**Product**
A palm-sized quadcopter with propeller guards, ready to fly indoors. It is for beginners aged 14 and up who will hit walls and furniture while they learn. A consumer brand sells it with the radio handset and USB charging lead it already ships.

**Volume**
- 300,000 a year

**Size and flight**
- Fits a tray pocket 150 x 150 mm and 32 mm high
- Flying mass at most 26 g
- Hovers for 0.09 h on a charge, on about 5 W at 3.7 V
- Lifts at least 1.5 times its weight, also near the end of a charge
- Rooms up to 35 °C

**Control**
- Obeys the four-channel 2.4 GHz handset at 30 m
- The pilot can tell nose from tail in a dim room
- Motors stop when the signal is lost or a blade is held

**Knocks and handling**
- After a bump into a wall at 1 m/s, corner or side first, nothing is broken and the blades have touched neither wall nor guard
- Cell and propellers are changed by hand, without tools
- A reversed power plug cannot make contact

**Must mate with**
- The charging lead's socket: two round 1.0 mm pins, 2.0 mm apart. It takes a plug nose 7.4 x 3.2 mm with two long edges bevelled by 1.3 mm

**Maker**
- A plastics moulder with an electronics line
- Its moulds open straight, without side slides, and fill no broad section thinner than 0.7 mm
- Final assembly is by simple grippers, which cannot solder loose wires

## Design

**Lift and power**

Mass, lift and flight time all hang on one another, so I start there. I set out from a round 20 g. When I add up the pieces I get about 23 g: 6.8 g of motors, 4.6 g of cell and plug, 0.5 g of connectors, and an estimated 11 g of mouldings, board and screws. I size everything for 23 g.

Each rotor then carries 5.75 g, or 0.056 N. With a 53.4 mm propeller the disc is 2,240 mm², the downwash is √(0.056 / (2 x 1.2 x 0.00224)) = 3.2 m/s, and the ideal power is 0.18 W. Small blades waste a lot, so I assume a figure of merit of 0.4, which makes 0.45 W at the shaft. A 45 mm propeller would ask 19% more shaft power from the same cell, and I have none to give away.

I consider gearing a larger, slower propeller. That adds a gear, a pinion and a second pair of bearings at every corner, and direct drive already reaches the power target. So each propeller sits on the shaft of a 6 x 15 mm brushed coreless motor. I expect 10 g of thrust at 18,000 rpm, so hover falls at 18,000 x √0.575 = 13,600 rpm. The torque there is 0.45 W / 1,424 rad/s = 0.32 mN m, against a rating of 0.5. Full throttle asks about 0.56, against a peak of 1.2, and is for short climbs.

The motor turns 14,000 rpm per volt, which is 0.68 mN m per amp, and its winding is 2.2 ohm (4.2 V / 1.9 A blocked). Hover takes 0.47 A plus about 0.1 A of friction, at 0.97 + 1.25 = 2.2 V. That is 60% duty and 0.34 A from the cell for each motor, so 1.4 A and 5 W in all. A 150 mAh cell used to 85% lasts 0.15 x 0.85 / 1.4 = 0.091 h.

**What meets the wall**

Ducts would guard the blades best. Four rings 10 mm tall, 58 mm across and 0.9 mm thick weigh 1.7 g each, and with them the craft comes to about 28 g. That breaks the mass limit. I choose four open bows on stems, about 1.4 g together.

The motors stand on a 66 mm square, which leaves 12.6 mm between blade tips. Each bow is a 1.4 mm rod at 33.3 mm from its motor's axis and spans 92°, so it covers the outward quarter. Its ends are 2.4 mm balls. The blade tip clears the rod by 5.9 mm and the balls by 5.4 mm. Side first, a flat wall meets the balls of two guards.

The guard is PA6, moulded, because it has to spring. Its stem starts low on the motor pod and passes under the blade before it rises to the bow. A spine 1.2 mm wide and 3.8 mm deep at the root stiffens it. Landing on the middle of one bow at ten times the craft's weight puts 2.3 N on a 24 mm lever; the spine alone (2.9 mm³) then sees 19 MPa. A collar round the pod and a heel against a lug take the knock, and one screw keeps the guard there.

**Two shells that hold the motors**

A circuit board cut as an X could be the frame, but it would still need four motor holders, a cell holder and a cover. Two ABS shells do all of that. They meet 18 mm above the floor, with 0.9 mm walls, and together form hollow arms 7.8 mm wide at the seam.

Each motor is pushed into a cup of the lower shell, 5.9 mm for a 6.0 mm can. Four staves press on its foot, and three ribs in the upper shell press on its head. A lip 0.4 mm above the can catches it and leaves room for length tolerances. Between the staves about 5 mm of the can is bare, and air can also pass down between the upper ribs. The cups end in the craft's four feet.

The guard screw runs up through the guard and the lower shell's lug into the upper shell's lug. It therefore ties the pod's halves together just where a user pulls on a propeller.

The propellers are PP, in two hands. Like hands share a diagonal, and the two pairs' torques cancel in hover. The blades are 0.72 to 0.9 mm thick, just over what the moulder fills.

**Cell, board and wires**

A screwed battery door is secure but needs a tool. I leave the bay open to the rear. Two straps carry the cell and leave 5 mm of its tail bare to grip, and a finger can push through a window in front. A soft foam pad above presses on the cell and holds it by friction. The pad slopes by 5°, so the cell's nose slips under its higher edge.

The board is 0.8 mm FR4, 20 x 24 mm at its waists, and lies above the bay. It sits on rests, is located by two pegs and is clamped by two screws. An inertial sensor closes the attitude loop, so the motors need no encoders. Four ears reach out into the arms with LEDs, blue in front and red behind, which shine through frosted PS lenses. The aerial is a quarter wave of wire, about 30 mm, curled under the canopy.

Grippers can't solder the motor leads, so each pair ends in a keyed 1.25 mm plug. The leads rise through a slit in the cup, and a slotted rib pinches them in the arm. The charging lead fixes the cell's plug, and I give the craft a matching socket. Its filled corners stop a reversed plug at the mouth, about 2 mm short of the pins. Four blocked motors can pulse 4 x 1.9 = 7.6 A through contacts rated at 9 A.

**Order of work**

The pad goes into the lower shell, then the motors, the board and the motor plugs. The lenses are laid in the upturned upper shell, and a hot punch heads its studs over them. The upper shell goes on, with two screws from below. Guards slide up over the feet and get a screw each. Propellers are pressed on and the cell slides in. To change a motor, I take off propellers, guards and the two middle screws.

**Against the brief**

- Size: met, 135 mm square over the balls and 28.7 mm to the top of the hubs, in a pocket 150 mm square and 32 mm high.
- Mass: 23 g by estimate as drawn, against 26 g. Not yet shown for release: the stiffer guards and larger cell asked for below must share what is left. That is 3 g by this limit, but only about 1.5 g if the craft is still to lift 1.5 times its weight near the end of a charge (1.6 x 23 / 1.5 = 24.5 g), so the lift must be worked out again with them.
- Hover for 0.09 h on 5 W: reached on paper with nothing to spare; to be tested.
- Lift: 40 g / 23 g = 1.7 at 3.7 V, and about 1.6 at 3.2 V; to be tested with real propellers.
- Rooms at 35 °C: to be tested. I reckon the motor cans at about 65 °C in hover.
- Range of 30 m: to be tested.
- Nose and tail: met by colour; brightness to be tested.
- Motors stop: to be tested, both for a lost signal and for a held blade. The controller reads current on a 10 milliohm shunt, which gives 11 mV at full throttle and 19 mV blocked, or 15 mV on a low cell. A gap of 4 mV is too little for a controller's bare input, and a missed block leaves up to 4.2 x 1.9 = 8 W in a motor beside the pilot's fingers. So before release an amplifier with a gain of 50 must go between shunt and controller. It isn't in the model yet; it widens the gap to 50 x 4 = 200 mV, at the cost of one more chip on the board.
- Bump, corner first: to be tested. I expect the stem to keep clear of the blade to about 1.3 m/s with damp nylon.
- Bump, side first: missed. The free 23 mm of bow gives 3 x 2,800 x 0.19 / 23³ = 0.13 N/mm, so two bows absorb 3.8 mJ before a ball reaches a blade, and the craft brings 11.5 mJ. The limit is about 0.6 m/s with dry nylon, and lower when it is damp and softer. I accepted this for a light guard, but the target stands. Before release, bow and stem must become stiff enough to take the whole knock when damp. That adds mass, and as hover has no time to spare, the cell must grow with it.
- Cell and propellers by hand: no tool is needed, as neither is screwed. How hard a hub pulls off, and whether friction holds the cell in a hard knock, are to be tested.
- Reversed plug: met.
- Charging lead: met. The cell's plug has the 7.4 x 3.2 mm nose with two 1.3 mm bevels, and contacts for 1.0 mm pins 2.0 mm apart.
- Moulds without side slides: the parts are drawn for a straight opening, but the toolmaker must still check each for undercuts.

Two tooling risks remain. The lower shell's mould closes on steep faces at the bay, which will wear, and the upper shell has sharp inside corners that raise stress.

The model that follows still has the soft guards, the 150 mAh cell and the shunt without its amplifier.

design.py (build123d, millimetres) builds the pieces and their assembly, and ends with product, the parts list, where each made piece names the folder of its shop programs. Part 1 of 2:

FILE: design.py
"""Mini quadcopter with propeller guards: two moulded shells, four coreless motors, one board, one cell."""
import functools
import math

from build123d import *


# ---- Layout. The nose points to +y. On an arm, "along" is the distance from the centre and "across" that from its centre line
MOTOR_SQUARE = 66
REACH = MOTOR_SQUARE / math.sqrt(2)
ARMS = {"front right": 45, "rear right": -45, "rear left": -135, "front left": 135}
BLADE_ANGLES = (43, 48, 19, 148)
SEAM = 18  # where the shells meet
UPPER_WALL, LOWER_WALL, DRAFT = 0.9, 0.9, 1.5

# ---- Shells. Rows: height over the seam; half width of an arm, of the side waist and of the end waist
UPPER_ROWS = ((0, 3.9, 16.1, 18.2), (1.5, 3.85, 16.05, 18.15), (4.9, 1.0, 13.0, 14.0))
LOWER_ROWS = ((0, 3.9, 16.1, 18.2), (-1.2, 3.85, 16.05, 18.15), (-6.6, 1.9, 13.8, 15.7))
DECK, DECK_RADIUS = 4.7, 630
BELLY, BELLY_RADIUS, BELLY_ROUND = -6.1, 340, 1.6
BELLY_WINDOW = ((10.4, 2.6), (12.8, 2.6), (13.7, 7.0), (16.1, 11.7), (12.6, 15.4), (10.4, 14.0))  # x, y: under the legs of a motor socket
VENTS = (((22.8, 3.0), (28, 1.8), (33.6, 1.3)), ((36.4, 1.2), (40.8, 1.2)))  # along, across: under the light and beside the motor
VENT_ROUND = 0.8

CANOPY_SPINE = ((-16.3, 1.0), (-14, 4.5), (-10, 7.1), (-5, 8.6), (0, 9.0), (5, 8.5), (10, 7.1), (14, 5.1), (16.4, 3.1), (17.7, 1.0))  # y, height over the seam
CANOPY_AXIS, CANOPY_BASE = -6.5, 2.2
RELIEF, RELIEF_BEVEL = 0.4, 0.3
POCKET_INSET = 1.0
STRIPE_NOSE, STRIPE_SHOULDER, STRIPE_HIP, STRIPE_POINT, STRIPE_TAIL = 16.4, (2.4, 14.2), (3.1, -5.4), (0.8, -9.1), -9.4
LEAF_HEEL, LEAF_BEND, LEAF_TIP = (4.4, -6.4), (4.4, 2.5), (6.6, 9.9)
LEAF_EDGE = ((7.4, 4), (7.8, -0.5), (7.2, -4.2), (5.9, -5.9))
SHIELD, SHIELD_WAIST = ((6.5, 7.9), (10.6, 12.3), (15.6, 8.3)), 14.6
CHEVRON = ((34.8, 0.8), (37.4, 3.4), (43.5, 3.4))  # along, across
TONGUE_FROM, TONGUE_LENGTH, TONGUE_WIDTH, TONGUE_RELIEF = 35.8, 8, 3.6, 0.75
DIMPLE_AT, DIMPLE_D, DIMPLE_DEPTH, PIP_D = 33, 2.4, 0.3, 1.0
WINDOW_FROM, WINDOW_TO, WINDOW_INNER, WINDOW_FLARE, WINDOW_CORNER = 20.4, 31.6, 1.0, 4.3, 0.5
WINDOW_OUTER = 2.9  # leaves a full wall beside the window

# ---- Pods, as (radius, height) about a motor's axis
MOTOR_D, MOTOR_LENGTH, MOTOR_SEAT = 6.0, 15.0, SEAM - 10.4  # coreless motor, size 0615
MOTOR_TOP = MOTOR_SEAT + MOTOR_LENGTH
POD_LIP = MOTOR_TOP + 0.4  # room for a long motor between short mouldings, and for air to pass down the can
POD_R, POD_TOP, POD_MOUTH_D = 5.0, POD_LIP + UPPER_WALL, 5.2
CUP_R, CUP_BAND = (MOTOR_D - 0.1) / 2, 2.8  # the can stands on a ledge; the slit neck and four staves press on it
CAP_RIB_WIDTH, CAP_RIB_FROM = 1.0, SEAM + 1.4  # and three ribs on its head
LUG_AT, LUG_WIDTH, LUG_TOP, LUG_BOTTOM, LUG_HOLE_D, LUG_ROUND = 6.0, 3.4, SEAM + 3.7, SEAM - 1.5, 1.2, 0.4
NECK_R, NECK_TOP = 4.0, SEAM - 3.7  # of the cup, where the guard's collar sits
CAP_OUTSIDE = ((POD_R, SEAM), (4.9, SEAM + 4.2), (4.2, SEAM + 4.3), (4.15, POD_TOP - 0.3), (3.2, POD_TOP))
CAP_INSIDE = ((4.12, SEAM - 1), (4.0, SEAM + 3.3), (3.5, SEAM + 3.3), (3.3, SEAM + 3.7), (3.25, POD_LIP))
CUP_OUTSIDE = ((POD_R, SEAM), (4.95, SEAM - 1.4), (NECK_R, NECK_TOP), (3.9, MOTOR_SEAT - 0.6), (1.4, 0))  # ends in the foot
CUP_INSIDE = ((4.12, SEAM + 1), (4.05, SEAM - 1.2), (CUP_R + 0.04, NECK_TOP + 0.2), (CUP_R, MOTOR_SEAT + CUP_BAND),
              (CUP_R, MOTOR_SEAT), (2.5, MOTOR_SEAT), (2.45, MOTOR_SEAT - 1.8), (1.05, 1.9))
STAVE_PLAN, STAVE_FOOT_R, STAVE_TOP = ((0, 0.5), (POD_R, 1.1)), 1.1, NECK_TOP - 1.5  # a stave as radius, half width
LEAD_SLOT_WIDTH, LEAD_SLOT_TOP = 1.5, SEAM - 1.6

# ---- Screws of 1.2 for plastics. All come from below and form their threads in the upper shell
SCREW_D, SCREW_LENGTH, SCREW_HEAD_D, SCREW_HEAD_HEIGHT = 1.2, 6, 2.3, 1.0
PILOT_D, CLEAR_D, BOSS_D, RECESS_D, POST_D, LEAD_IN = 1.0, 1.4, 2.5, 2.5, 4.0, 0.3
BOARD_SCREW_X, BOARD_SCREW_SEAT = 11.4, SEAM - 5.2

# ---- Ribs that line up the rims; the one across each arm has a slot that pinches the motor's leads
LOCATOR_WIDTH, LOCATOR_DEPTH, LOCATOR_RISE, LOCATOR_PLAY = 0.9, 0.9, 0.8, 0.15
CLIP_AT, CLIP_THICKNESS, CLIP_SLOT, CLIP_DEPTH = 35, 1.1, 1.1, 1.7

# ---- Cell and its bay: two straps that leave its tail bare, and a window in front for a finger
CELL_WIDTH, CELL_LENGTH, CELL_HEIGHT, CELL_HEAD, CELL_ROUND, CELL_Z = 17, 26, 7, 3.5, 1.4, 1.7
CELL_TOP = CELL_Z + CELL_HEIGHT
BAY_PLAY, BAY_REAR, BAY_MOUTH = 0.3, -8, -14.4
FINGER_WIDTH, FINGER_FROM, FINGER_TOP = 13.5, 12.5, SEAM - 3.4
BAY_GAP_FROM, BAY_GAP_TO, BAY_GAP_TOP = -5.2, 9.9, CELL_TOP + 2.2

# ---- The pad presses the cell from a bridge of the shell. It slopes, so the cell's nose slips under its edge
PAD_WIDTH, PAD_LENGTH, PAD_THICKNESS, PAD_CORNER = 12, 11, 4, 1
PAD_Y, PAD_SLOPE, PAD_SQUEEZE = 2.5, 5, 1.05  # the squeeze at its middle
BRIDGE_HEADROOM = 0.8  # a rib at each end of the bridge keeps the cell off the board, and lets it swell so far

# ---- Board: 20 x 24 at its waists, with an ear under each lens
BOARD_Z, BOARD_THICKNESS, BOARD_CORNER = SEAM - 4, 0.8, 0.8
BOARD_TOP = BOARD_Z + BOARD_THICKNESS
BOARD_SIDE, BOARD_END, EAR_HALF, EAR_TO = 10, 12, 2.0, 25.8
BOARD_TAB_D, BOARD_TAIL_WIDTH, BOARD_TAIL_TO = 4.0, 9.4, -17
REST_AT, REST_D, PEG_D, PEG_HOLE = 21.2, 1.8, 1.0, 1.2  # a rest under each ear; two carry pegs that locate the board
LED_AT, LED_LENGTH, LED_WIDTH, LED_HEIGHT = 24.4, 1.6, 0.8, 0.6  # size 0603
AERIAL_AT, AERIAL_HOLE = (5.6, -2.6), 0.6
AERIAL_ROOM = 1.2  # the bay's bridge keeps so far from the aerial's soldered tail

MOTOR_SOCKET_AT, MOTOR_SOCKET_MOUTH, MOTOR_SOCKET_WIDTH, MOTOR_SOCKET_HEIGHT = 16, 4.45, 4.25, 3.5
MOTOR_PITCH, MOTOR_PIN, MOTOR_PIN_HOLE = 1.25, 0.32, 0.6
MOTOR_PLUG_LENGTH, MOTOR_PLUG_WIDTH, MOTOR_PLUG_HEIGHT, MOTOR_PLUG_DEPTH, MOTOR_PLUG_Z = 4.0, 3.25, 2.2, 3.0, 1.9
MOTOR_PLUG_AT = MOTOR_SOCKET_AT + MOTOR_SOCKET_MOUTH - MOTOR_PLUG_DEPTH
KEY_WIDTH, CONTACT_GRIP = 1.0, 0.02

# ---- Power connector, 2.0 pitch with solid round pins (BT2.0 contacts, 9 A), and the shelf under it
POWER_PINS_Y, POWER_PITCH, POWER_PIN, POWER_PIN_HOLE = -13.4, 2.0, 1.0, 1.2
SOCKET_WIDTH, SOCKET_HEIGHT, SOCKET_LENGTH, SOCKET_MOUTH, SOCKET_PLAY = 9.4, 4.4, 7.2, -21.4, 0.25
NOTCH_WIDTH, NOTCH_THROAT, NOTCH_DEPTH = 5.6, 4.6, 2.0
PLUG_WIDTH, PLUG_NECK, PLUG_HEIGHT, PLUG_LENGTH, PLUG_NOSE = 7.4, 5.8, 3.2, 11.5, 5.4
PLUG_KEY = 1.3  # two long edges are bevelled, and the socket's corners filled: upside down, the plug stops at the mouth
PLUG_DEPTH, PLUG_RUN = PLUG_NOSE - 0.2, 7  # how deep it goes in, and the straight run that takes it there
PLUG_SWING, PLUG_SWING_AT, PLUG_SWING_AXIS = 191, (-5, -40.2, 11.8), (-0.93, 0.19, 0.23)
SHELF, SHELF_DEPTH, CHEEK_TO = ((6.3, BAY_MOUTH), (6.3, -18.5), (4.4, SOCKET_MOUTH)), 0.9, -19
CELL_LEAD_D, MOTOR_LEAD_D, AERIAL_D = 1.5, 0.6, 0.6

# ---- Lens: its ribs lie in the windows, and its bridge is heat-staked under the strip between them
LENS_PROUD, LENS_PLAY, LENS_BOTTOM = 0.15, 0.15, SEAM + 2.25
LENS_BRIDGE_FROM, LENS_BRIDGE_TO = 26.6, 31.2
LENS_HOLLOW, LENS_HOLLOW_DEPTH = ((19, 3.8), (26.4, 2.3)), 1.1  # along, across
STAKE_AT, STAKE_D, STAKE_HOLE, STAKE_HEAD_D, STAKE_HEAD_HEIGHT = 28.9, 1.0, 1.15, 1.8, 0.5

# ---- Guard, about the motor's axis, with x outward
GUARD_R, GUARD_SPAN, GUARD_Z, ROD_D, BALL_D, BALL_BLEND = 33.3, 92, SEAM + 7.6, 1.4, 2.4, 1.5
STEM_PLAN = ((LUG_AT, 1.45), (21, 1.15), (GUARD_R, 3.3))
# the stem from the side, as x, height, depth: its flat, and the spine that stands out of it as a ridge and a keel
STEM_SIDE = ((9, SEAM - 1.6, 1.0), (15, SEAM - 1.2, 0.9), (22, SEAM + 0.4, 0.8), (28, SEAM + 3.2, 0.9), (GUARD_R, GUARD_Z, 1.0))
SPINE_SIDE = ((9, SEAM - 2.6, 3.8), (15, SEAM - 2.0, 3.3), (22, SEAM - 0.2, 3.1), (28, SEAM + 2.9, 2.5), (GUARD_R, GUARD_Z, 1.6))
SPINE_WIDTH = 1.2
# a collar round the cup and a heel against the lug's nose take the knocks; the screw only keeps them there, and ties the pod's halves
COLLAR_WALL, COLLAR_BOTTOM, GUARD_PLAY = 0.8, NECK_TOP - 1.4, 0.05
HEEL_FROM, HEEL_TO, HEEL_TOP = 8.2, 10, SEAM - 0.2
GUARD_SCREW_LENGTH, GUARD_SCREW_SEAT = 8, SEAM - 4.4

# ---- Propeller, with the blades' middle plane at z = 0
PROP_D, PROP_PITCH, PROP_Z = 53.4, 28, SEAM + 8.8
BLADE_PLAN = ((1, 1.7), (4, 2.3), (8, 3.05), (12, 3.55), (15, 3.7), (18, 3.55), (22, 2.85), (25.2, 1.6))  # radius, half chord
BLADE_STATIONS = ((0.6, 1.9, 0.9), (5, 2.5, 0.8), (9.5, 3.3, 0.76), (14, 3.7, 0.74), (18.5, 3.5, 0.72), (23, 2.6, 0.72), (27.5, 0.9, 0.72))
AEROFOIL = ((1, 0.6), (0.7, 1), (0.2, 1), (-0.3, 1), (-0.7, 0.94), (-1, 0.25))  # from nose to tail: share of the half chord, of the thickness
BLADE_CAMBER, BLADE_STEEPEST, BLADE_ROUND, BLADE_TRIM = 0.04, 26, 0.1, 0.12
HUB_D, HUB_TOP, HUB_KNEE, HUB_BOTTOM, HUB_FOOT_D, HUB_VENT_D = 4.0, 1.9, -1.55, -3.4, 2.8, 0.45
SHAFT_D, SHAFT_OUT = 0.8, 4.8
HUB_BORE = SHAFT_D - 0.04  # across six flats, which bite on the shaft and flow into their corners

# ---- Inside the motor, with heights from the back of its cap
CAN_WALL, TUBE_D, TUBE_FROM, BUSH_D, BUSH_LENGTH, BUSH_PLAY = 0.3, 2.0, 4.0, 1.6, 1.4, 0.03
MAGNET_D, MAGNET_LENGTH = 4.2, 9.0
WINDING_D, WINDING_WALL, WINDING_FROM, WINDING_LENGTH = 5.1, 0.3, 3.0, 11.0
COMMUTATOR_D, COMMUTATOR_FROM, COMMUTATOR_DISC = 1.5, 1.2, 0.6
END_CAP_HEIGHT, THRUST_FACE, BRUSH_THICKNESS = 1.0, 0.6, 0.1

UP = (Align.CENTER, Align.CENTER, Align.MIN)
DOWN = (Align.CENTER, Align.CENTER, Align.MAX)


def on_arm(angle, along, across=0, z=0):
    """A point given on the arm that points to that angle."""
    return Vector(along, across, z).rotate(Axis.Z, angle)


def both_sides(half):
    """A closed outline from its half on the +y side."""
    return [*((x, -y) for x, y in half), *reversed(half)]


def on_each_arm(along=0):
    return PolarLocations(along, len(ARMS), ARMS["front right"])


def cross(arm, side, end, reach):
    """The X-shaped outline: two crossed bars, blended by arcs that leave the side and end waists."""
    with BuildSketch() as outline:
        with BuildLine():
            for quarter, waist in enumerate((side, end, side, end)):
                blend = (waist - arm * math.sqrt(2)) / (math.sqrt(2) - 1) + arm
                right, left = 90 * quarter - 45, 90 * quarter + 45
                Line(on_arm(right, reach, arm), on_arm(right, blend, arm))
                ThreePointArc(on_arm(right, blend, arm), on_arm(90 * quarter, waist), on_arm(left, blend, -arm))
                Polyline(on_arm(left, blend, -arm), on_arm(left, reach, -arm), on_arm(left, reach, arm))
        make_face()
    return outline.sketch


@functools.cache
def hull(up, wall=0.0):
    """Body and arms above (1) or below (-1) the seam, lofted and then crowned; with a wall, the room inside."""
    (rim, knee, top), crown, radius = (UPPER_ROWS, DECK, DECK_RADIUS) if up > 0 else (LOWER_ROWS, BELLY, BELLY_RADIUS)
    lean = math.atan2(knee[2] - top[2], abs(top[0] - knee[0]))
    inward = ((1 if wall else 0, wall), (wall * math.tan(lean / 2), wall), (wall * math.sin(lean), wall * math.cos(lean)))
    apex, rim_r = SEAM + crown - up * wall, REACH + POD_R
    sag = lambda r: apex - up * (radius - math.sqrt(radius**2 - r**2))
    with BuildPart() as body:
        loft([Pos(0, 0, SEAM + z - up * drop) * cross(*(w - inset for w in widths), REACH)
              for (z, *widths), (drop, inset) in zip((rim, knee, top), inward)], ruled=True)
        with BuildSketch(Plane.XZ):
            with BuildLine():
                ThreePointArc((0, apex), (rim_r / 2, sag(rim_r / 2)), (rim_r, sag(rim_r)))
                Polyline((rim_r, sag(rim_r)), (rim_r, SEAM - 2 * up), (0, SEAM - 2 * up), (0, apex))
            make_face()
        revolve(axis=Axis.Z, mode=Mode.INTERSECT)
        if up < 0:
            belly = body.faces().filter_by(GeomType.SPHERE)[0]
            fillet(belly.edges().filter_by(GeomType.BSPLINE), BELLY_ROUND - wall)
    return body.part


@functools.cache
def canopy(wall=0.0):
    """The egg-shaped canopy, turned about a fore-and-aft axis under the seam."""
    spine = Edge.make_spline([Vector(0, y, SEAM + z) for y, z in CANOPY_SPINE])
    points = [spine @ (k / 12) - (spine % (k / 12)).rotate(Axis.X, 90) * wall for k in range(13)]
    axis_z = SEAM + CANOPY_AXIS
    with BuildSketch(Plane.XY.offset(axis_z)) as half:
        with BuildLine():
            edge = Spline([(p.Z - axis_z, p.Y) for p in points])
            Polyline(edge @ 1, (0, points[-1].Y), (0, points[0].Y), edge @ 0)
        make_face()
    with BuildPart() as egg:
        revolve(half.sketch.faces(), Axis((0, 0, axis_z), (0, -1, 0)), 180)
        split(bisect_by=Plane.XY.offset(SEAM + CANOPY_BASE - wall))
    return egg.part


def turned(profile, rounds=()):
    """A solid about z from its (radius, height) profile; rounds: (number of the corner, radius)."""
    with BuildPart() as solid:
        with BuildSketch(Plane.XZ) as section:
            Polygon((0, profile[0][1]), *profile, (0, profile[-1][1]), align=None)
            for corner, radius in rounds:
                fillet(section.vertices().sort_by_distance((*profile[corner], 0))[0], radius)
        revolve(axis=Axis.Z)
    return solid.part


def pilot_hole(mouth, floor):
    """A cored hole for a thread-forming screw, with its lead-in and draft."""
    return turned(((PILOT_D / 2 + LEAD_IN / 2, mouth), (PILOT_D / 2, mouth + math.copysign(LEAD_IN, floor - mouth)), (PILOT_D / 2 - 0.05, floor)))


def screw_hole(bottom, seat, top):
    """A clearance hole, with a recess below it for the head."""
    return turned(((RECESS_D / 2, bottom), (RECESS_D / 2, seat), (CLEAR_D / 2, seat), (CLEAR_D / 2, top)))


def pod_lug(height, amount):
    """The lug on the outer side of a pod."""
    with BuildPart() as lug:
        with BuildSketch(Plane.XY.offset(height)):
            with Locations((LUG_AT / 2, 0)):
                SlotCenterToCenter(LUG_AT, LUG_WIDTH)
        extrude(amount=amount, taper=DRAFT)
        fillet(lug.faces().sort_by(Axis.Z)[-1 if amount > 0 else 0].edges(), LUG_ROUND)
    return lug.part


def windows(play=0.0):
    """The two light windows of an arm that lies along x."""
    start, stop, inner, outer, flare = WINDOW_FROM + play, WINDOW_TO - play, WINDOW_INNER + play, WINDOW_OUTER - play, WINDOW_FLARE - play
    with BuildSketch() as pair:
        with BuildLine():
            edge = Polyline((start + 0.8, flare), (start, flare - 1), (start, inner + 0.2), (stop, inner), (stop, outer))
            TangentArc(edge @ 1, edge @ 0, tangent=(-1, -0.015))
        make_face()
        fillet(pair.vertices(), WINDOW_CORNER - play)
        mirror(about=Plane.XZ)
    return pair.sketch


def canopy_panels():
    """The long middle panel and the two leaves beside it."""
    other = lambda point: (-point[0], point[1])
    with BuildSketch() as panels:
        with BuildLine():
            ThreePointArc(STRIPE_SHOULDER, (0, STRIPE_NOSE), other(STRIPE_SHOULDER))
            left = Line(other(STRIPE_SHOULDER), other(STRIPE_HIP))
            right = Line(STRIPE_SHOULDER, STRIPE_HIP)
            tail = ThreePointArc(other(STRIPE_POINT), (0, STRIPE_TAIL), STRIPE_POINT)
            TangentArc(left @ 1, tail @ 0, tangent=left % 1)
            TangentArc(right @ 1, tail @ 1, tangent=right % 1)
        make_face()
        with BuildLine():
            inner = Line(LEAF_HEEL, LEAF_BEND)
            TangentArc(LEAF_BEND, LEAF_TIP, tangent=inner % 1)
            Spline(LEAF_TIP, *LEAF_EDGE, LEAF_HEEL)
        mirror(make_face(), about=Plane.YZ)
    return panels.sketch


def deck_panels():
    """The shields on the deck to each side of the canopy."""
    with BuildSketch() as panels:
        with BuildLine():
            edge = Polyline(*reversed(SHIELD), *((x, -y) for x, y in SHIELD))
            ThreePointArc(edge @ 1, (SHIELD_WAIST, 0), edge @ 0)
        make_face()
        fillet(panels.vertices(), 0.5)
        mirror(about=Plane.YZ)
    return panels.sketch


def sleeve_panels():
    """The chevron on each arm, next to its pod."""
    with BuildSketch() as panels:
        with on_each_arm():
            Polygon(*both_sides(CHEVRON), align=None)
    return panels.sketch


def raised(skin, outlines, height):
    """Pads with bevelled edges that stand proud of a skin, one inside each outline."""
    pads = []
    for outline in outlines.faces():
        with BuildPart() as pad:
            extrude(Pos(0, 0, SEAM + 1) * outline, amount=12, dir=(0, 0, 1))
            add(Pos(0, 0, height) * skin, mode=Mode.INTERSECT)
            edges = [e for face in pad.faces() if face.normal_at().Z > 0.2 for e in face.edges()]
            chamfer([e for e in edges if edges.count(e) == 1], RELIEF_BEVEL)
        pads.append(pad.part)
    return pads


def relief_pockets(wall):
    """The room under the shields, the chevrons and the middle panel, which keeps the glossy wall even and free of sink."""
    pockets = []
    for inside, outline in (*((hull(1, wall), face) for face in deck_panels().faces() + sleeve_panels().faces()), (canopy(wall), canopy_panels().faces().sort_by(SortBy.AREA)[-1])):
        with BuildPart() as pocket:
            with BuildSketch(Plane.XY.offset(SEAM + 1)):
                add(outline)
                offset(amount=UPPER_WALL - wall - POCKET_INSET)
            extrude(amount=12)
            add(Pos(0, 0, RELIEF) * inside, mode=Mode.INTERSECT)
        pockets.append(pocket.part)
    return pockets


def cap_ribs():
    """Three ribs with a lead-in, which press on the head of the can."""
    with BuildPart() as ribs:
        with BuildSketch(Plane.XY.offset(CAP_RIB_FROM)):
            with PolarLocations(POD_R / 2, 3):
                Rectangle(POD_R, CAP_RIB_WIDTH)
        extrude(amount=POD_LIP - CAP_RIB_FROM + 0.1, taper=-1)
        add(turned(((POD_R - UPPER_WALL / 2, CAP_RIB_FROM), (POD_R - UPPER_WALL / 2, SEAM + 3.6), (3.6, SEAM + 3.8), (3.6, POD_TOP))), mode=Mode.INTERSECT)
        add(turned(((CUP_R + 0.5, CAP_RIB_FROM), (CUP_R, CAP_RIB_FROM + 1), (CUP_R, POD_TOP))), mode=Mode.SUBTRACT)
    return ribs.part


def stake(headed):
    """The stud that holds a lens: with its head, or as moulded."""
    r, head = STAKE_D / 2, STAKE_HEAD_D / 2
    stud = ((r, SEAM + DECK - 1.2), (r, LENS_BOTTOM))
    if headed:
        return turned((*stud, (head, LENS_BOTTOM), (head, LENS_BOTTOM - STAKE_HEAD_HEIGHT)), ((3, 0.3),))
    tip = LENS_BOTTOM - STAKE_HEAD_HEIGHT * (head / r) ** 2
    return turned((stud[0], (r, tip + LEAD_IN), (r - LEAD_IN / 2, tip)))


def make_upper_shell(staked=True):
    with BuildSketch() as tongues:
        with on_each_arm(TONGUE_FROM + TONGUE_LENGTH / 2):
            SlotOverall(TONGUE_LENGTH, TONGUE_WIDTH)
    dimple_floor = SEAM + DECK - DIMPLE_AT**2 / (2 * DECK_RADIUS) - DIMPLE_DEPTH
    with BuildPart() as shell:
        add(hull(1))
        add(raised(hull(1), deck_panels(), RELIEF))
        add(raised(hull(1), sleeve_panels(), RELIEF))
        add(raised(hull(1), tongues.sketch, TONGUE_RELIEF))
        add(canopy())
        add(raised(canopy(), canopy_panels(), RELIEF))
        with on_each_arm(REACH):
            add(turned(CAP_OUTSIDE, ((1, 0.4), (3, 0.6))))
            add(pod_lug(SEAM, LUG_TOP - SEAM))
        # hollow it
        add(hull(1, UPPER_WALL), mode=Mode.SUBTRACT)
        add(canopy(UPPER_WALL), mode=Mode.SUBTRACT)
        add(relief_pockets(UPPER_WALL), mode=Mode.SUBTRACT)
        with on_each_arm(REACH):
            add(turned(CAP_INSIDE), mode=Mode.SUBTRACT)
            Cylinder(POD_MOUTH_D / 2, POD_TOP + 1, align=UP, mode=Mode.SUBTRACT)
            add(cap_ribs())
            with Locations((LUG_AT, 0)):
                add(pilot_hole(SEAM, LUG_TOP), mode=Mode.SUBTRACT)
                add(turned(((LUG_HOLE_D / 2 - 0.03, LUG_TOP - 0.5), (LUG_HOLE_D / 2, LUG_TOP))), mode=Mode.SUBTRACT)
        # two screw bosses that clamp the board, and a stud for each lens
        with GridLocations(2 * BOARD_SCREW_X, 0, 2, 1):
            add(turned(((BOSS_D / 2, BOARD_TOP), (BOSS_D / 2 + 0.1, SEAM + DECK - RELIEF))))
            add(pilot_hole(BOARD_TOP, SEAM + DECK - UPPER_WALL), mode=Mode.SUBTRACT)
        with on_each_arm(STAKE_AT):
            add(stake(staked))
        # a ring-shaped dimple on each arm
        with BuildSketch(Plane.XY.offset(dimple_floor)):
            with on_each_arm(DIMPLE_AT):
                Circle(DIMPLE_D / 2)
                Circle(PIP_D / 2, mode=Mode.SUBTRACT)
        extrude(amount=1, mode=Mode.SUBTRACT)
        # light windows, and the notch over the power socket
        with BuildSketch(Plane.XY.offset(SEAM - 1)):
            with on_each_arm():
                add(windows())
        extrude(amount=8, mode=Mode.SUBTRACT)
        with Locations((0, SOCKET_MOUTH, BOARD_TOP)):
            Box(SOCKET_WIDTH + 2 * SOCKET_PLAY, 2 * SOCKET_LENGTH, SOCKET_HEIGHT + SOCKET_PLAY, align=UP, mode=Mode.SUBTRACT)
    return shell.part


def bay(wall):
    """The cell's bay: its room (wall 0), which is open to the rear and to the board, or its outside."""
    front, rear = CELL_LENGTH / 2 + wall, BAY_REAR if wall else BAY_MOUTH + 0.3
    with BuildPart() as box:
        with BuildSketch(Plane.XY.offset(CELL_Z - wall)):
            with Locations((0, (front + rear) / 2)):
                Rectangle(CELL_WIDTH + 2 * (BAY_PLAY + wall), front - rear)
        extrude(amount=(SEAM + BELLY + wall if wall else BOARD_Z) - CELL_Z + wall, taper=-DRAFT)
        if wall:
            fillet(box.edges().filter_by(lambda e: e.center().Y > rear + 1 and e.center().Z < SEAM + BELLY), wall + 0.2)
    return box.part


def bay_gaps():
    """The openings that leave the bay as two straps, with a stop at each front corner."""
    with BuildPart() as gaps:
        with BuildSketch():
            with Locations((0, BAY_GAP_FROM)):
                Rectangle(2 * CELL_WIDTH, BAY_GAP_TO - BAY_GAP_FROM, align=(Align.CENTER, Align.MIN))
        extrude(amount=BAY_GAP_TOP, taper=DRAFT)
        with BuildSketch():
            with Locations((0, FINGER_FROM)):
                Rectangle(FINGER_WIDTH, FINGER_WIDTH, align=(Align.CENTER, Align.MIN))
        extrude(amount=FINGER_TOP, taper=DRAFT)
    return gaps.part


def pad_seat():
    """The middle of the sloping face that the pad is stuck to."""
    return Pos(0, PAD_Y, CELL_TOP - PAD_SQUEEZE + PAD_THICKNESS) * Rot(-PAD_SLOPE, 0, 0)


def bay_bridge():
    """The pad's seat, between two ribs that span the bay. One corner is open, under the aerial's solder joint."""
    span, end = CELL_WIDTH + 2 * BAY_PLAY + 1.6, PAD_LENGTH / 2 + 0.4
    with BuildPart() as bridge:
        with BuildSketch(Plane.XY.offset(CELL_TOP + BRIDGE_HEADROOM)):
            with Locations((0, PAD_Y - 0.2)), GridLocations(0, 2 * end + LOWER_WALL, 1, 2):
                Rectangle(span, LOWER_WALL)
        extrude(amount=PAD_THICKNESS, taper=-1)
        chamfer(bridge.faces().sort_by(Axis.Z)[:2].edges().filter_by(Axis.X), 0.2)
        with BuildSketch(pad_seat()):
            Rectangle(PAD_WIDTH, 2 * end + LOWER_WALL)
            with Locations((AERIAL_AT[0] - AERIAL_ROOM, AERIAL_AT[1] + AERIAL_ROOM - PAD_Y)):
                RectangleRounded(PAD_WIDTH, PAD_LENGTH, LOWER_WALL / 2, align=(Align.MIN, Align.MAX), mode=Mode.SUBTRACT)
        extrude(amount=LOWER_WALL)
        split(bisect_by=Plane(pad_seat()).offset(LOWER_WALL), keep=Keep.BOTTOM)
    return bridge.part


def tail(bottom):
    """The block at the rear waist from which shelf and cheeks are cut."""
    with BuildPart() as block:
        with BuildSketch(Plane.XY.offset(SEAM)):
            Polygon(*((-x, y) for x, y in SHELF), *reversed(SHELF), align=None)
        extrude(amount=bottom - SEAM, taper=1)
    return block.part


def cup_slots():
    """Four openings leave a cup as staves, which spring round its motor and let it cool; the leads rise through a slit at the inner side."""
    with BuildPart() as slots:
        with BuildSketch(Plane.XY.offset(STAVE_TOP)):
            Circle(POD_R - 0.6)
            Circle(STAVE_FOOT_R, mode=Mode.SUBTRACT)
            with PolarLocations(0, 4, 45):
                Polygon(*both_sides(STAVE_PLAN), align=None, mode=Mode.SUBTRACT)
        extrude(amount=-STAVE_TOP - 1, taper=-0.6)
        with BuildSketch(Plane.XY.offset(LEAD_SLOT_TOP)):
            with Locations((0.8 - POD_R, 0)):
                Rectangle(2, LEAD_SLOT_WIDTH, align=(Align.MIN, Align.CENTER))
        extrude(amount=STAVE_TOP - LEAD_SLOT_TOP - 1, taper=-1)
    return slots.part


def lead_clip():
    """A rib across an arm that lies along x: a slot for the leads, and two tips that stand just inside the upper rim."""
    arm, slot = LOWER_ROWS[0][1], CLIP_SLOT / 2
    face = arm - UPPER_WALL - LOCATOR_PLAY
    half = ((slot, SEAM - CLIP_DEPTH), (slot, SEAM - 0.4), (face - 1.2, SEAM + LOCATOR_RISE), (face - LEAD_IN, SEAM + LOCATOR_RISE),
            (face, SEAM), (arm, SEAM), (arm, SEAM + BELLY))
    with BuildPart() as rib:
        with BuildSketch(Plane.YZ):
            Polygon(*((-y, z) for y, z in half), *reversed(half), align=None)
        extrude(amount=CLIP_THICKNESS, both=True)
        with BuildSketch(Plane.XY.offset(SEAM + LOCATOR_RISE)):
            Rectangle(CLIP_THICKNESS, 10)
        extrude(amount=-SEAM, taper=-0.6, mode=Mode.INTERSECT)
    return rib.part


def make_lower_shell():
    with BuildPart() as inside:
        # rests, posts and pegs for the board, and the clips
        with BuildSketch(Plane.XY.offset(BOARD_Z)):
            with on_each_arm(REST_AT):
                Circle(REST_D / 2)
            with GridLocations(2 * BOARD_SCREW_X, 0, 2, 1):
                Circle(POST_D / 2)
        extrude(amount=-3)
        with PolarLocations(REST_AT, 2, ARMS["front right"]):
            add(turned(((PEG_D / 2, BOARD_Z), (PEG_D / 2, BOARD_TOP - LEAD_IN), (PEG_D / 2 - LEAD_IN / 2, BOARD_TOP))))
        with on_each_arm(CLIP_AT):
            add(lead_clip())
        add(hull(-1, LOWER_WALL / 2), mode=Mode.INTERSECT)
    with BuildPart() as locator:
        # a rib down the wall, whose tip stands just inside the upper rim; x points inward from the waist
        face = UPPER_WALL + LOCATOR_PLAY
        with BuildSketch(Plane.XZ):
            Polygon((LOWER_WALL / 2, SEAM), (face, SEAM), (face + 0.3, SEAM + LOCATOR_RISE), (face + LOCATOR_DEPTH, SEAM + LOCATOR_RISE),
                    (face + LOCATOR_DEPTH + 0.1, SEAM - 4.9), (LOWER_WALL / 2 + 0.1, SEAM - 2), align=None)
        extrude(amount=2 * LOCATOR_WIDTH, both=True)
        with BuildSketch(Plane.XY.offset(SEAM + LOCATOR_RISE)):
            Rectangle(10, LOCATOR_WIDTH)
        extrude(amount=-SEAM, taper=-0.6, mode=Mode.INTERSECT)
    with BuildPart() as shell:
        add(hull(-1))
        add(tail(BOARD_Z - SHELF_DEPTH))
        add(bay(LOWER_WALL))
        with on_each_arm(REACH):
            add(turned(CUP_OUTSIDE, ((1, 1.0), (3, 2.0), (4, 0.8))))
            add(pod_lug(SEAM, LUG_BOTTOM - SEAM))
        # hollow it
        add(hull(-1, LOWER_WALL), mode=Mode.SUBTRACT)
        add(bay(0), mode=Mode.SUBTRACT)
        with BuildSketch() as openings:
            Polygon(*BELLY_WINDOW, align=None)
            mirror(about=Plane.XZ)
            mirror(about=Plane.YZ)
            for vent in VENTS:
                with on_each_arm():
                    Polygon(*both_sides(vent), align=None)
            fillet(openings.vertices(), VENT_ROUND)
        extrude(amount=SEAM, mode=Mode.SUBTRACT)
        with on_each_arm(REACH):
            add(turned(CUP_INSIDE), mode=Mode.SUBTRACT)
            add(cup_slots(), mode=Mode.SUBTRACT)
            with Locations((LUG_AT, 0)):
                add(turned(((CLEAR_D / 2 + 0.05, LUG_BOTTOM), (CLEAR_D / 2, SEAM))), mode=Mode.SUBTRACT)
        add(inside.part)
        side, end = LOWER_ROWS[0][2:]
        with Locations(*(Rot(0, 0, angle) * Pos(-waist, 0) for angle, waist in ((0, side), (180, side), (-90, end)))):
            add(locator.part)
        add(bay_gaps(), mode=Mode.SUBTRACT)
        add(bay_bridge())
        # the shelf under the power socket, and the notch over it, which leaves a cheek to each side
        add(split(tail(BOARD_Z - SHELF_DEPTH), Plane.XY.offset(BOARD_Z), Keep.BOTTOM, mode=Mode.PRIVATE))
        with BuildSketch(Plane.XY.offset(BOARD_Z)):
            with Locations((0, SOCKET_MOUTH)):
                Rectangle(SOCKET_WIDTH + 2 * SOCKET_PLAY, 2 * SOCKET_LENGTH)
            with Locations((0, CHEEK_TO)):
                Rectangle(2 * SHELF[0][0], SOCKET_LENGTH, align=(Align.CENTER, Align.MAX))
        extrude(amount=SEAM, taper=-DRAFT, mode=Mode.SUBTRACT)
        # the two screws in the middle, with their heads sunk
        with GridLocations(2 * BOARD_SCREW_X, 0, 2, 1):
            add(screw_hole(SEAM + BELLY, BOARD_SCREW_SEAT, BOARD_Z), mode=Mode.SUBTRACT)
    return shell.part


def lens_hollow():
    """The bevels under both ribs, which catch the LED's light."""
    with BuildPart() as hollow:
        with BuildSketch(Plane.XY.offset(LENS_BOTTOM)):
            with Locations((-STAKE_AT, 0)):
                Polygon(*both_sides(LENS_HOLLOW), align=None)
        extrude(amount=LENS_HOLLOW_DEPTH, taper=30)
    return hollow.part


def make_lens_a():
    """Two ribs that fill an arm's windows, and a bridge under the strip between them. The origin is on the floor under the stud's hole."""
    to_lens = Pos(-STAKE_AT, 0) * Rot(0, 0, -ARMS["front right"])
    with BuildPart() as bridge:
        with Locations((LENS_BRIDGE_FROM - STAKE_AT, 0, LENS_BOTTOM)):
            Box(LENS_BRIDGE_TO - LENS_BRIDGE_FROM, 2 * WINDOW_INNER + 1, 4, align=(Align.MIN, Align.CENTER, Align.MIN))
        add(to_lens * hull(1, UPPER_WALL), mode=Mode.INTERSECT)
    with BuildPart() as lens:
        extrude(Pos(-STAKE_AT, 0, LENS_BOTTOM) * windows(LENS_PLAY), amount=4, dir=(0, 0, 1))
        add(Pos(0, 0, LENS_PROUD) * to_lens * hull(1), mode=Mode.INTERSECT)
        add(bridge.part)
        add(lens_hollow(), mode=Mode.SUBTRACT)
        add(turned(((STAKE_HOLE / 2, LENS_BOTTOM), (STAKE_HOLE / 2, LENS_BOTTOM + 0.6), (STAKE_HOLE / 2 + LEAD_IN, LENS_BOTTOM + 1.2))), mode=Mode.SUBTRACT)
    return lens.part


def make_lens_b():
    with BuildPart() as lens:
        add(mirror(make_lens_a(), about=Plane.XZ, mode=Mode.PRIVATE))
    return lens.part


def stem_side(rows, width):
    """The stem's sweep seen from the side, so wide."""
    lines = [[(x, z + share * depth) for x, z, depth in rows] for share in (0.5, -0.5)]
    with BuildPart() as stem:
        with BuildSketch(Plane.XZ):
            with BuildLine():
                for line in lines:
                    Line((LUG_AT, line[0][1]), line[0])
                    Spline(line, tangents=((1, 0), (1, 1)))
                Line(lines[0][-1], lines[1][-1])
                Line((LUG_AT, lines[0][0][1]), (LUG_AT, lines[1][0][1]))
            make_face()
        extrude(amount=width / 2, both=True)
    return stem.part


def make_guard():
    with BuildPart() as side:
        add(stem_side(STEM_SIDE, 10))
        with BuildSketch(Plane.XZ):
            Polygon((LUG_AT, COLLAR_BOTTOM), (HEEL_FROM, COLLAR_BOTTOM), (HEEL_TO, STEM_SIDE[0][1]), (HEEL_FROM, HEEL_TOP), (LUG_AT, HEEL_TOP), align=None)
        extrude(amount=5, both=True)
    with BuildPart() as spine:
        add(stem_side(SPINE_SIDE, SPINE_WIDTH))
        Box(2 * GUARD_R - 0.6, 2 * SPINE_WIDTH, GUARD_Z + 0.55, align=UP, mode=Mode.INTERSECT)
    with BuildPart() as guard:
        # flared stem, with its heel and spine
        with BuildSketch():
            Polygon(*both_sides(STEM_PLAN), align=None)
            Circle(GUARD_R - 0.1, mode=Mode.INTERSECT)
        extrude(amount=GUARD_Z + 1)
        add(side.part, mode=Mode.INTERSECT)
        add(spine.part)
        # the seat of the lug's nose, the eye under the lug, and the collar
        nose = LUG_WIDTH / 2 + GUARD_PLAY
        with Locations((LUG_AT, 0)):
            add(turned(((nose - (SEAM - LUG_BOTTOM) * math.tan(math.radians(DRAFT)), LUG_BOTTOM), (nose, SEAM))), mode=Mode.SUBTRACT)
        with BuildSketch(Plane.XY.offset(LUG_BOTTOM)):
            with Locations((LUG_AT - 1.5, 0)):
                SlotCenterToCenter(3, LUG_WIDTH)
        extrude(amount=COLLAR_BOTTOM - LUG_BOTTOM)
        bore = NECK_R + GUARD_PLAY
        add(turned(((bore + COLLAR_WALL, COLLAR_BOTTOM), (bore + COLLAR_WALL, NECK_TOP))))
        add(turned(((bore, 0), *((r + GUARD_PLAY, z) for r, z in CUP_OUTSIDE[2:0:-1]))), mode=Mode.SUBTRACT)
        with Locations((LUG_AT, 0)):
            add(screw_hole(COLLAR_BOTTOM, GUARD_SCREW_SEAT, LUG_BOTTOM), mode=Mode.SUBTRACT)
        # the bow and its balls
        with BuildSketch(Plane.XZ.rotated((0, 0, -GUARD_SPAN / 2))):
            with Locations((GUARD_R, GUARD_Z)):
                Circle(ROD_D / 2)
        revolve(axis=Axis.Z, revolution_arc=GUARD_SPAN)
        with Locations(*(on_arm(side * GUARD_SPAN / 2, GUARD_R, 0, GUARD_Z) for side in (1, -1))):
            Sphere(BALL_D / 2)
        fillet(guard.faces().filter_by(GeomType.SPHERE).edges().filter_by(GeomType.BSPLINE), BALL_BLEND)
    return guard.part


def blade_section(radius, half_chord, thickness, side):
    """An anticlockwise blade from nose to tail, as (y, z); side: 1 its back, 0 its camber line, -1 its face."""
    slope = min(PROP_PITCH / (2 * math.pi * radius), math.tan(math.radians(BLADE_STEEPEST)))
    half, rise = half_chord + BLADE_TRIM, side * thickness / 2 * math.hypot(1, slope)
    return [(u * half, half * (u * slope + BLADE_CAMBER * (1 - 2 * u * u)) + share * rise) for u, share in AEROFOIL]


def make_propeller_a():
    """Turns anticlockwise, seen from above."""
    with BuildPart() as blade:
        for station in BLADE_STATIONS:
            back, face = blade_section(*station, 1), blade_section(*station, -1)
            with BuildSketch(Plane.YZ.offset(station[0])):
                with BuildLine():
                    Spline(back)
                    Line(back[-1], face[-1])
                    Spline(face[::-1])
                    Line(face[0], back[0])
                make_face()
        loft()
        with BuildSketch():
            with BuildLine():
                outline = Spline(*((r, -c) for r, c in BLADE_PLAN), (PROP_D / 2, 0), *reversed(BLADE_PLAN))
                Line(outline @ 1, outline @ 0)
            make_face()
        extrude(amount=5, both=True, mode=Mode.INTERSECT)
        fillet(blade.edges().filter_by(lambda e: e.length > PROP_D / 4), BLADE_ROUND)
    with BuildPart() as propeller:
        add(turned(((HUB_FOOT_D / 2, HUB_BOTTOM), (HUB_D / 2, HUB_KNEE - 0.15), (HUB_D / 2, HUB_TOP)), ((2, 0.3),)))
        with PolarLocations(0, 2):
            add(blade.part)
        # the bore ends in a shoulder that stops on the shaft's tip, and a vent
        tip = MOTOR_TOP + SHAFT_OUT - PROP_Z
        with BuildSketch(Plane.XY.offset(tip)):
            RegularPolygon(HUB_BORE / 2, 6, major_radius=False)
        extrude(amount=HUB_BOTTOM - tip, mode=Mode.SUBTRACT)
        add(turned(((HUB_BORE / 2 + LEAD_IN, HUB_BOTTOM), (HUB_VENT_D / 2, HUB_BOTTOM + 4 * LEAD_IN), (HUB_VENT_D / 2, HUB_TOP))), mode=Mode.SUBTRACT)
    return propeller.part


def make_propeller_b():
    """Turns clockwise."""
    with BuildPart() as propeller:
        add(mirror(make_propeller_a(), about=Plane.XZ, mode=Mode.PRIVATE))
    return propeller.part


def board_outline():
    with BuildSketch() as outline:
        add(cross(EAR_HALF, BOARD_SIDE, BOARD_END, EAR_TO))
        SlotCenterToCenter(2 * BOARD_SCREW_X, BOARD_TAB_D)
        Rectangle(BOARD_TAIL_WIDTH, -BOARD_TAIL_TO, align=(Align.CENTER, Align.MAX))
        corners = [v for v in outline.vertices() if Vector(v).length > EAR_TO or abs(abs(v.X) - BOARD_TAIL_WIDTH / 2) < 0.01
                   or abs(abs(v.Y) - BOARD_TAB_D / 2) < 0.01 and abs(v.X) < BOARD_SCREW_X - 0.1]
        fillet(corners, BOARD_CORNER)
    return outline.sketch


def make_control_board():
    with BuildPart() as board:
        with BuildSketch():
            add(board_outline())
            with GridLocations(2 * BOARD_SCREW_X, 0, 2, 1):
                Circle(CLEAR_D / 2, mode=Mode.SUBTRACT)
            with PolarLocations(REST_AT, 2, ARMS["front right"]):
                Circle(PEG_HOLE / 2, mode=Mode.SUBTRACT)
            with on_each_arm(MOTOR_SOCKET_AT), GridLocations(0, MOTOR_PITCH, 1, 2):
                Circle(MOTOR_PIN_HOLE / 2, mode=Mode.SUBTRACT)
            with Locations((0, POWER_PINS_Y)), GridLocations(POWER_PITCH, 0, 2, 1):
                Circle(POWER_PIN_HOLE / 2, mode=Mode.SUBTRACT)
            with Locations(AERIAL_AT):
                Circle(AERIAL_HOLE / 2, mode=Mode.SUBTRACT)
        extrude(amount=BOARD_THICKNESS)
    return board.part


def make_foam_pad():
    """Soft open-cell foam, at its free thickness. The cell squeezes it by 14% at the rear edge and 38% at the front one."""
    with BuildPart() as pad:
        with BuildSketch():
            RectangleRounded(PAD_WIDTH, PAD_LENGTH, PAD_CORNER)
        extrude(amount=PAD_THICKNESS)
    return pad.part


def make_motor_can():
    """The drawn can, with the tube that carries magnet and bushes."""
    r, bore = MOTOR_D / 2, MOTOR_D / 2 - CAN_WALL
    with BuildPart() as can:
        Cylinder(r, MOTOR_LENGTH, align=UP)
        fillet(can.edges().sort_by(Axis.Z)[-1], CAN_WALL)
        Cylinder(bore, MOTOR_LENGTH - CAN_WALL, align=UP, mode=Mode.SUBTRACT)
        with Locations((0, 0, TUBE_FROM)):
            Cylinder(TUBE_D / 2, MOTOR_LENGTH - TUBE_FROM, align=UP)
        Cylinder(BUSH_D / 2, MOTOR_LENGTH, align=UP, mode=Mode.SUBTRACT)
    return can.part


def sleeve(outside, bore, length):
    with BuildPart() as tube:
        Cylinder(outside / 2, length, align=UP)
        Cylinder(bore / 2, length, align=UP, mode=Mode.SUBTRACT)
    return tube.part


def make_motor_magnet():
    return sleeve(MAGNET_D, TUBE_D, MAGNET_LENGTH)


def make_motor_bush():
    return sleeve(BUSH_D, SHAFT_D + BUSH_PLAY, BUSH_LENGTH)


def make_motor_winding():
    return sleeve(WINDING_D, WINDING_D - 2 * WINDING_WALL, WINDING_LENGTH)


def make_motor_commutator():
    with BuildPart() as commutator:
        add(sleeve(COMMUTATOR_D, SHAFT_D, WINDING_FROM - COMMUTATOR_FROM))
        with Locations((0, 0, WINDING_FROM - COMMUTATOR_FROM)):
            add(sleeve(WINDING_D - 2 * WINDING_WALL, SHAFT_D, COMMUTATOR_DISC))
    return commutator.part


def make_motor_shaft():
    return turned(((SHAFT_D / 2 - 0.2, THRUST_FACE), (SHAFT_D / 2, THRUST_FACE + 0.2), (SHAFT_D / 2, MOTOR_LENGTH + SHAFT_OUT - 0.15), (SHAFT_D / 2 - 0.15, MOTOR_LENGTH + SHAFT_OUT)))


def brush_cap(hand):
    """The end cap with its thrust face and two brushes, which trail the way the rotor turns."""
    with BuildPart() as cap:
        Cylinder(MOTOR_D / 2 - CAN_WALL, END_CAP_HEIGHT, align=UP)
        with Locations((0, 0, THRUST_FACE)):
            Cylinder(1, 1, align=UP, mode=Mode.SUBTRACT)
        with PolarLocations((COMMUTATOR_D + BRUSH_THICKNESS) / 2, 2):
            with Locations((0.15, -1.8 * hand, END_CAP_HEIGHT)):
                Box(0.7, 0.7, 1.6, align=UP)
            with Locations((0, -0.6 * hand, COMMUTATOR_FROM + 0.4)):
                Box(BRUSH_THICKNESS, 2.2, 0.7, align=UP)
    return cap.part


def make_motor_cap_a():
    return brush_cap(1)


def make_motor_cap_b():
    return brush_cap(-1)


def make_motor_socket():
    """Right-angle header; the origin lies between its legs, and the mouth faces +x."""
    with BuildPart() as socket:
        with Locations((MOTOR_PIN, 0)):
            Box(MOTOR_SOCKET_MOUTH - MOTOR_PIN, MOTOR_SOCKET_WIDTH, MOTOR_SOCKET_HEIGHT, align=(Align.MIN, Align.CENTER, Align.MIN))
        with Locations((MOTOR_SOCKET_MOUTH, 0, MOTOR_PLUG_Z)):
            Box(2 * MOTOR_PLUG_DEPTH, MOTOR_PLUG_WIDTH, MOTOR_PLUG_HEIGHT, mode=Mode.SUBTRACT)
            Box(2 * MOTOR_PLUG_DEPTH, KEY_WIDTH + 0.1, MOTOR_PLUG_HEIGHT, align=UP, mode=Mode.SUBTRACT)
        with Locations((0, 0, MOTOR_PLUG_Z)), GridLocations(0, MOTOR_PITCH, 1, 2):
            Box(MOTOR_PIN, MOTOR_PIN, MOTOR_PLUG_Z + BOARD_THICKNESS + 0.6, align=DOWN)
            Box(MOTOR_SOCKET_MOUTH - 0.8, MOTOR_PIN, MOTOR_PIN, align=(Align.MIN, Align.CENTER, Align.CENTER))
    return socket.part


def make_motor_plug():
    """Housing with a key on top and a flange to grip; the origin is at its tip."""
    with BuildPart() as plug:
        Box(MOTOR_PLUG_LENGTH, MOTOR_PLUG_WIDTH + CONTACT_GRIP, MOTOR_PLUG_HEIGHT + CONTACT_GRIP, align=(Align.MIN, Align.CENTER, Align.CENTER))
        chamfer(plug.faces().sort_by(Axis.X)[0].edges(), LEAD_IN)
        with Locations((MOTOR_PLUG_LENGTH, 0)):
            Box(MOTOR_PLUG_LENGTH - 2 * LEAD_IN, KEY_WIDTH, MOTOR_PLUG_HEIGHT / 2 + 0.4, align=(Align.MAX, Align.CENTER, Align.MIN))
            Box(0.7, MOTOR_SOCKET_WIDTH, MOTOR_PLUG_HEIGHT, align=(Align.MAX, Align.CENTER, Align.CENTER))
        with GridLocations(0, MOTOR_PITCH, 1, 2):
            Box(2 * MOTOR_PLUG_DEPTH, MOTOR_PIN - CONTACT_GRIP, MOTOR_PIN - CONTACT_GRIP, mode=Mode.SUBTRACT)
    return plug.part


def plug_section(play=0.0):
    """The keyed outline of the power plug's nose, seen along y."""
    with BuildSketch(Plane.XZ) as section:
        Rectangle(PLUG_WIDTH + 2 * play, PLUG_HEIGHT + 2 * play)
        chamfer(section.vertices().group_by(Axis.Y)[0], PLUG_KEY)
    return section.sketch

def make_power_socket():
    """Right-angle header; the origin lies between its legs, and the mouth faces -y."""
    mouth, middle = SOCKET_MOUTH - POWER_PINS_Y, SOCKET_HEIGHT / 2
    with BuildPart() as socket:
        with Locations((0, mouth)):
            Box(SOCKET_WIDTH, SOCKET_LENGTH, SOCKET_HEIGHT, align=(Align.CENTER, Align.MIN, Align.MIN))
        extrude(Pos(0, mouth, middle) * plug_section(0.05), amount=PLUG_DEPTH, dir=(0, 1, 0), mode=Mode.SUBTRACT)
        chamfer(socket.faces().sort_by(Axis.Y)[0].inner_wires()[0].edges(), LEAD_IN)
        # the finger notch, with a lip to each side
        with BuildSketch():
            with Locations((0, mouth + NOTCH_DEPTH)):
                Rectangle(NOTCH_THROAT, NOTCH_DEPTH, align=(Align.CENTER, Align.MAX))
                Rectangle(NOTCH_WIDTH, NOTCH_DEPTH - 0.8, align=(Align.CENTER, Align.MAX))
        extrude(amount=SOCKET_HEIGHT, mode=Mode.SUBTRACT)
        # pins, which end behind the notch, and their legs
        with Locations((0, 0, middle)), GridLocations(POWER_PITCH, 0, 2, 1):
            Cylinder(POWER_PIN / 2, -mouth - NOTCH_DEPTH - 0.2, rotation=(90, 0, 0), align=UP)
            with Locations((0, 0, POWER_PIN / 2 + 0.1)):
                Cylinder(POWER_PIN / 2 - 0.02, middle + BOARD_THICKNESS + 1.4, align=DOWN)
    return socket.part


def make_cell_plug():
    """Keyed housing whose contacts grip the socket's pins; the origin is at its tip, which points to +y."""
    with BuildPart() as plug:
        with BuildSketch():
            half = ((PLUG_NECK / 2, -PLUG_LENGTH), (PLUG_NECK / 2, -PLUG_NOSE - 1), (PLUG_WIDTH / 2, -PLUG_NOSE), (PLUG_WIDTH / 2, 0))
            Polygon(*half, *((-x, y) for x, y in reversed(half)), align=None)
        extrude(amount=PLUG_HEIGHT / 2, both=True)
        extrude(plug_section(), amount=PLUG_LENGTH, dir=(0, -1, 0), mode=Mode.INTERSECT)
        chamfer(plug.faces().sort_by(Axis.Y)[-1].edges(), LEAD_IN)
        with GridLocations(POWER_PITCH, 0, 2, 1):
            Cylinder((POWER_PIN - CONTACT_GRIP) / 2, PLUG_NOSE - 1, rotation=(90, 0, 0), align=UP, mode=Mode.SUBTRACT)
            with Locations((0, -PLUG_NOSE, PLUG_HEIGHT / 2)):
                Box(1.1, 1.8, 1.2, mode=Mode.SUBTRACT)  # windows of the contacts' lances
    return plug.part


def make_cell():
    """A pouch with a taped head over its protection strip."""
    with BuildPart() as cell:
        with Locations((0, CELL_HEAD / 2)):
            Box(CELL_WIDTH, CELL_LENGTH - CELL_HEAD, CELL_HEIGHT, align=UP)
        fillet(cell.edges(), CELL_ROUND)
        with Locations((0, -CELL_LENGTH / 2, CELL_HEIGHT / 2)):
            Box(CELL_WIDTH - 1, CELL_HEAD + 2, CELL_HEIGHT - CELL_ROUND, align=(Align.CENTER, Align.MIN, Align.CENTER))
        fillet(cell.faces().sort_by(Axis.Y)[0].edges(), CELL_ROUND / 2)
    return cell.part


def make_led():
    with BuildPart() as led:
        Box(LED_WIDTH, LED_LENGTH, LED_HEIGHT / 3, align=UP)
        Box(LED_WIDTH, LED_LENGTH * 0.7, LED_HEIGHT, align=UP)
    return led.part


def tapping_screw(length):
    """Pan-head screw for plastics, with a cross recess."""
    r, head = SCREW_D / 2, SCREW_HEAD_D / 2
    with BuildPart() as screw:
        add(turned(((r / 4, -length), (r, 0.8 * SCREW_D - length), (r, 0), (head, 0), (head, SCREW_HEAD_HEIGHT)), ((4, 0.4),)))
        with Locations((0, 0, SCREW_HEAD_HEIGHT)), PolarLocations(0, 2, 0, 180):
            Box(SCREW_D, SCREW_D / 4, SCREW_HEAD_HEIGHT, mode=Mode.SUBTRACT)
    return screw.part


def make_screw():
    return tapping_screw(SCREW_LENGTH)


def make_guard_screw():
    return tapping_screw(GUARD_SCREW_LENGTH)


def lead(d, colour, *stations):
    """A wire through stations (body, place, point, direction); point and direction are in the place's own axes."""
    through = []
    for body, place, point, way in stations:
        axes = Plane(place)
        heading = (axes.from_local_coords(Vector(way)) - axes.origin).normalized()
        through.append([body, [round(v, 2) for v in axes.from_local_coords(point)], [round(v, 3) for v in heading]])
    return {"d": d, "finish": f"{colour} plastic", "through": through}


def motor_lead(angle, side, colour):
    """From the cap, round under the can, up the slot, through the clip and past the LED to the plug."""
    arm, close, wide = Rot(0, 0, angle), side * CLIP_SLOT / 4, side * 1.3
    rise, level, bend = REACH - MOTOR_D / 2 - 0.35, BOARD_TOP + MOTOR_PLUG_Z, 3 * MOTOR_LEAD_D
    start, low, inward = rise + 2 * bend, MOTOR_SEAT - 0.5, (-1, 0, 0)
    way = (((start, close, MOTOR_SEAT), (0, 0, -1)), ((start, close, low), (0, 0, -1)), ((rise + bend, close, low - bend), inward),
           ((rise, close, low), (0, 0, 1)), ((rise, close, level - 2), (0, 0, 1)), ((rise - 2, close, level), inward),
           ((CLIP_AT - 1, close, level), inward), ((LED_AT + 1.5, wide, level), inward),
           ((MOTOR_PLUG_AT + MOTOR_PLUG_LENGTH, side * MOTOR_PITCH / 2, level), inward))
    return lead(MOTOR_LEAD_D, colour, *(("frame", arm, point, heading) for point, heading in way))


if __name__ == "__main__":
    arms = [Rot(0, 0, angle) for angle in ARMS.values()]
    motors = [arm * Pos(REACH, 0, MOTOR_SEAT) for arm in arms]
    rotors = [Pos(on_arm(angle, REACH, 0, PROP_Z)) * Rot(0, 0, turn) for angle, turn in zip(ARMS.values(), BLADE_ANGLES)]
    plugged = Pos(0, SOCKET_MOUTH + PLUG_DEPTH, BOARD_TOP + SOCKET_HEIGHT / 2)
    unplugged = Pos(PLUG_SWING_AT) * Location((0, 0, 0), PLUG_SWING_AXIS, -PLUG_SWING) * Pos(-Vector(PLUG_SWING_AT)) * Pos(0, -PLUG_RUN) * plugged
    guard, lens_a, lens_b, propeller_a, propeller_b = make_guard(), make_lens_a(), make_lens_b(), make_propeller_a(), make_propeller_b()
    can, magnet, bush, cap_a, cap_b = make_motor_can(), make_motor_magnet(), make_motor_bush(), make_motor_cap_a(), make_motor_cap_b()
    shaft, commutator, winding = make_motor_shaft(), make_motor_commutator(), make_motor_winding()
    motor_socket, motor_plug, led, screw, guard_screw = make_motor_socket(), make_motor_plug(), make_led(), make_screw(), make_guard_screw()
    assembly = Compound(children=[
        Location() * make_lower_shell(),  # Lower shell-1
        Location() * make_upper_shell(),  # Upper shell-1
        *[arm * Pos(STAKE_AT, 0) * lens_a for arm in arms[::2]],  # Lens A
        *[arm * Pos(STAKE_AT, 0) * lens_b for arm in arms[1::2]],  # Lens B
        *[arm * Pos(REACH, 0) * guard for arm in arms],  # Guard
        *[place * propeller_a for place in rotors[::2]],  # Propeller A
        *[place * propeller_b for place in rotors[1::2]],  # Propeller B
        *[place * can for place in motors],  # Motor can
        *[place * Pos(0, 0, TUBE_FROM) * magnet for place in motors],  # Motor magnet
        *[place * Pos(0, 0, z) * bush for place in motors for z in (TUBE_FROM, MOTOR_LENGTH - BUSH_LENGTH)],  # Motor bush
        *[place * cap_a for place in motors[::2]],  # Motor cap A
        *[place * cap_b for place in motors[1::2]],  # Motor cap B
        *[place * shaft for place in motors],  # Motor shaft
        *[place * Pos(0, 0, COMMUTATOR_FROM) * commutator for place in motors],  # Motor commutator
        *[place * Pos(0, 0, WINDING_FROM) * winding for place in motors],  # Motor winding
        Pos(0, 0, BOARD_Z) * make_control_board(),  # Control board-1
        pad_seat() * Pos(0, 0, -PAD_THICKNESS) * make_foam_pad(),  # Foam pad-1
        Pos(0, POWER_PINS_Y, BOARD_TOP) * make_power_socket(),  # Power socket-1
        *[arm * Pos(MOTOR_SOCKET_AT, 0, BOARD_TOP) * motor_socket for arm in arms],  # Motor socket
        *[arm * Pos(MOTOR_PLUG_AT, 0, BOARD_TOP + MOTOR_PLUG_Z) * motor_plug for arm in arms],  # Motor plug
        *[arm * Pos(LED_AT, 0, BOARD_TOP) * led for arm in arms[::3]],  # Front LED
        *[arm * Pos(LED_AT, 0, BOARD_TOP) * led for arm in arms[1:3]],  # Rear LED
        *[Pos(side * BOARD_SCREW_X, 0, BOARD_SCREW_SEAT) * Rot(180, 0, 0) * screw for side in (1, -1)],  # Screw
        *[arm * Pos(REACH + LUG_AT, 0, GUARD_SCREW_SEAT) * Rot(180, 0, 0) * guard_screw for arm in arms],  # Guard screw
        Pos(0, 0, CELL_Z) * make_cell(),  # Cell-1
        unplugged * make_cell_plug(),  # Cell plug-1
    ])

    numbers = range(1, len(ARMS) + 1)
    rotor_names = [f"{corner} rotor" for corner in ARMS]
    propellers = ["Propeller A-1", "Propeller B-1", "Propeller A-2", "Propeller B-2"]
    caps = ["Motor cap A-1", "Motor cap B-1", "Motor cap A-2", "Motor cap B-2"]
    lenses = ["Lens A-1", "Lens B-1", "Lens A-2", "Lens B-2"]
    leds = ["Front LED-1", "Rear LED-1", "Rear LED-2", "Front LED-2"]
    sockets = ["Power socket-1", *(f"Motor socket-{n}" for n in numbers)]
    senses = (1, -1, 1, -1)  # A turns anticlockwise, B clockwise
    armatures = [[f"Motor shaft-{n}", f"Motor commutator-{n}", f"Motor winding-{n}"] for n in numbers]
    stators = [[f"Motor can-{n}", f"Motor magnet-{n}", f"Motor bush-{2 * n - 1}", f"Motor bush-{2 * n}", cap] for n, cap in zip(numbers, caps)]
    motor = "coreless DC motor 0615, 3.7 V 1.1 A, 14000 rpm/V, shaft 0.8"
    here, above, below = Location(), [0, 0, 1], [0, 0, -1]
    spin = lambda turns: {name: 360 * turns for name in rotor_names}

    product = {
        "name": "Mini quadcopter with propeller guards",
        "yearly": 300000,
        "pieces": {
            "Lower shell": {"folder": "lower_shell", "material": "ABS", "finish": "black plastic"},
            "Upper shell": {"folder": "upper_shell", "material": "ABS", "finish": "glossy black plastic", "set": True},  # its four studs are staked over the lenses
            "Lens A": {"folder": "lens_a", "material": "PS", "finish": "white plastic"},  # frosted
            "Lens B": {"folder": "lens_b", "material": "PS", "finish": "white plastic"},
            "Guard": {"folder": "guard", "material": "PA6", "finish": "#262624 plastic"},  # a spring that bends aside in a knock
            "Propeller A": {"folder": "propeller_a", "material": "PP", "finish": "#262624 plastic"},
            "Propeller B": {"folder": "propeller_b", "material": "PP", "finish": "#262624 plastic"},
            "Control board": {"folder": "control_board", "material": "FR4", "finish": "green plastic"},
            "Foam pad": {"folder": "foam_pad", "material": "foam", "finish": "dark grey rubber"},
            # one motor weighs 1.7 g
            "Motor can": {"bought": motor, "material": "steel", "finish": "nickel", "grams": 0.68},
            "Motor magnet": {"bought": motor, "material": "neodymium magnet", "finish": "blackened steel", "grams": 0.66},
            "Motor bush": {"bought": motor, "material": "sintered bronze", "finish": "brass", "grams": 0.015},
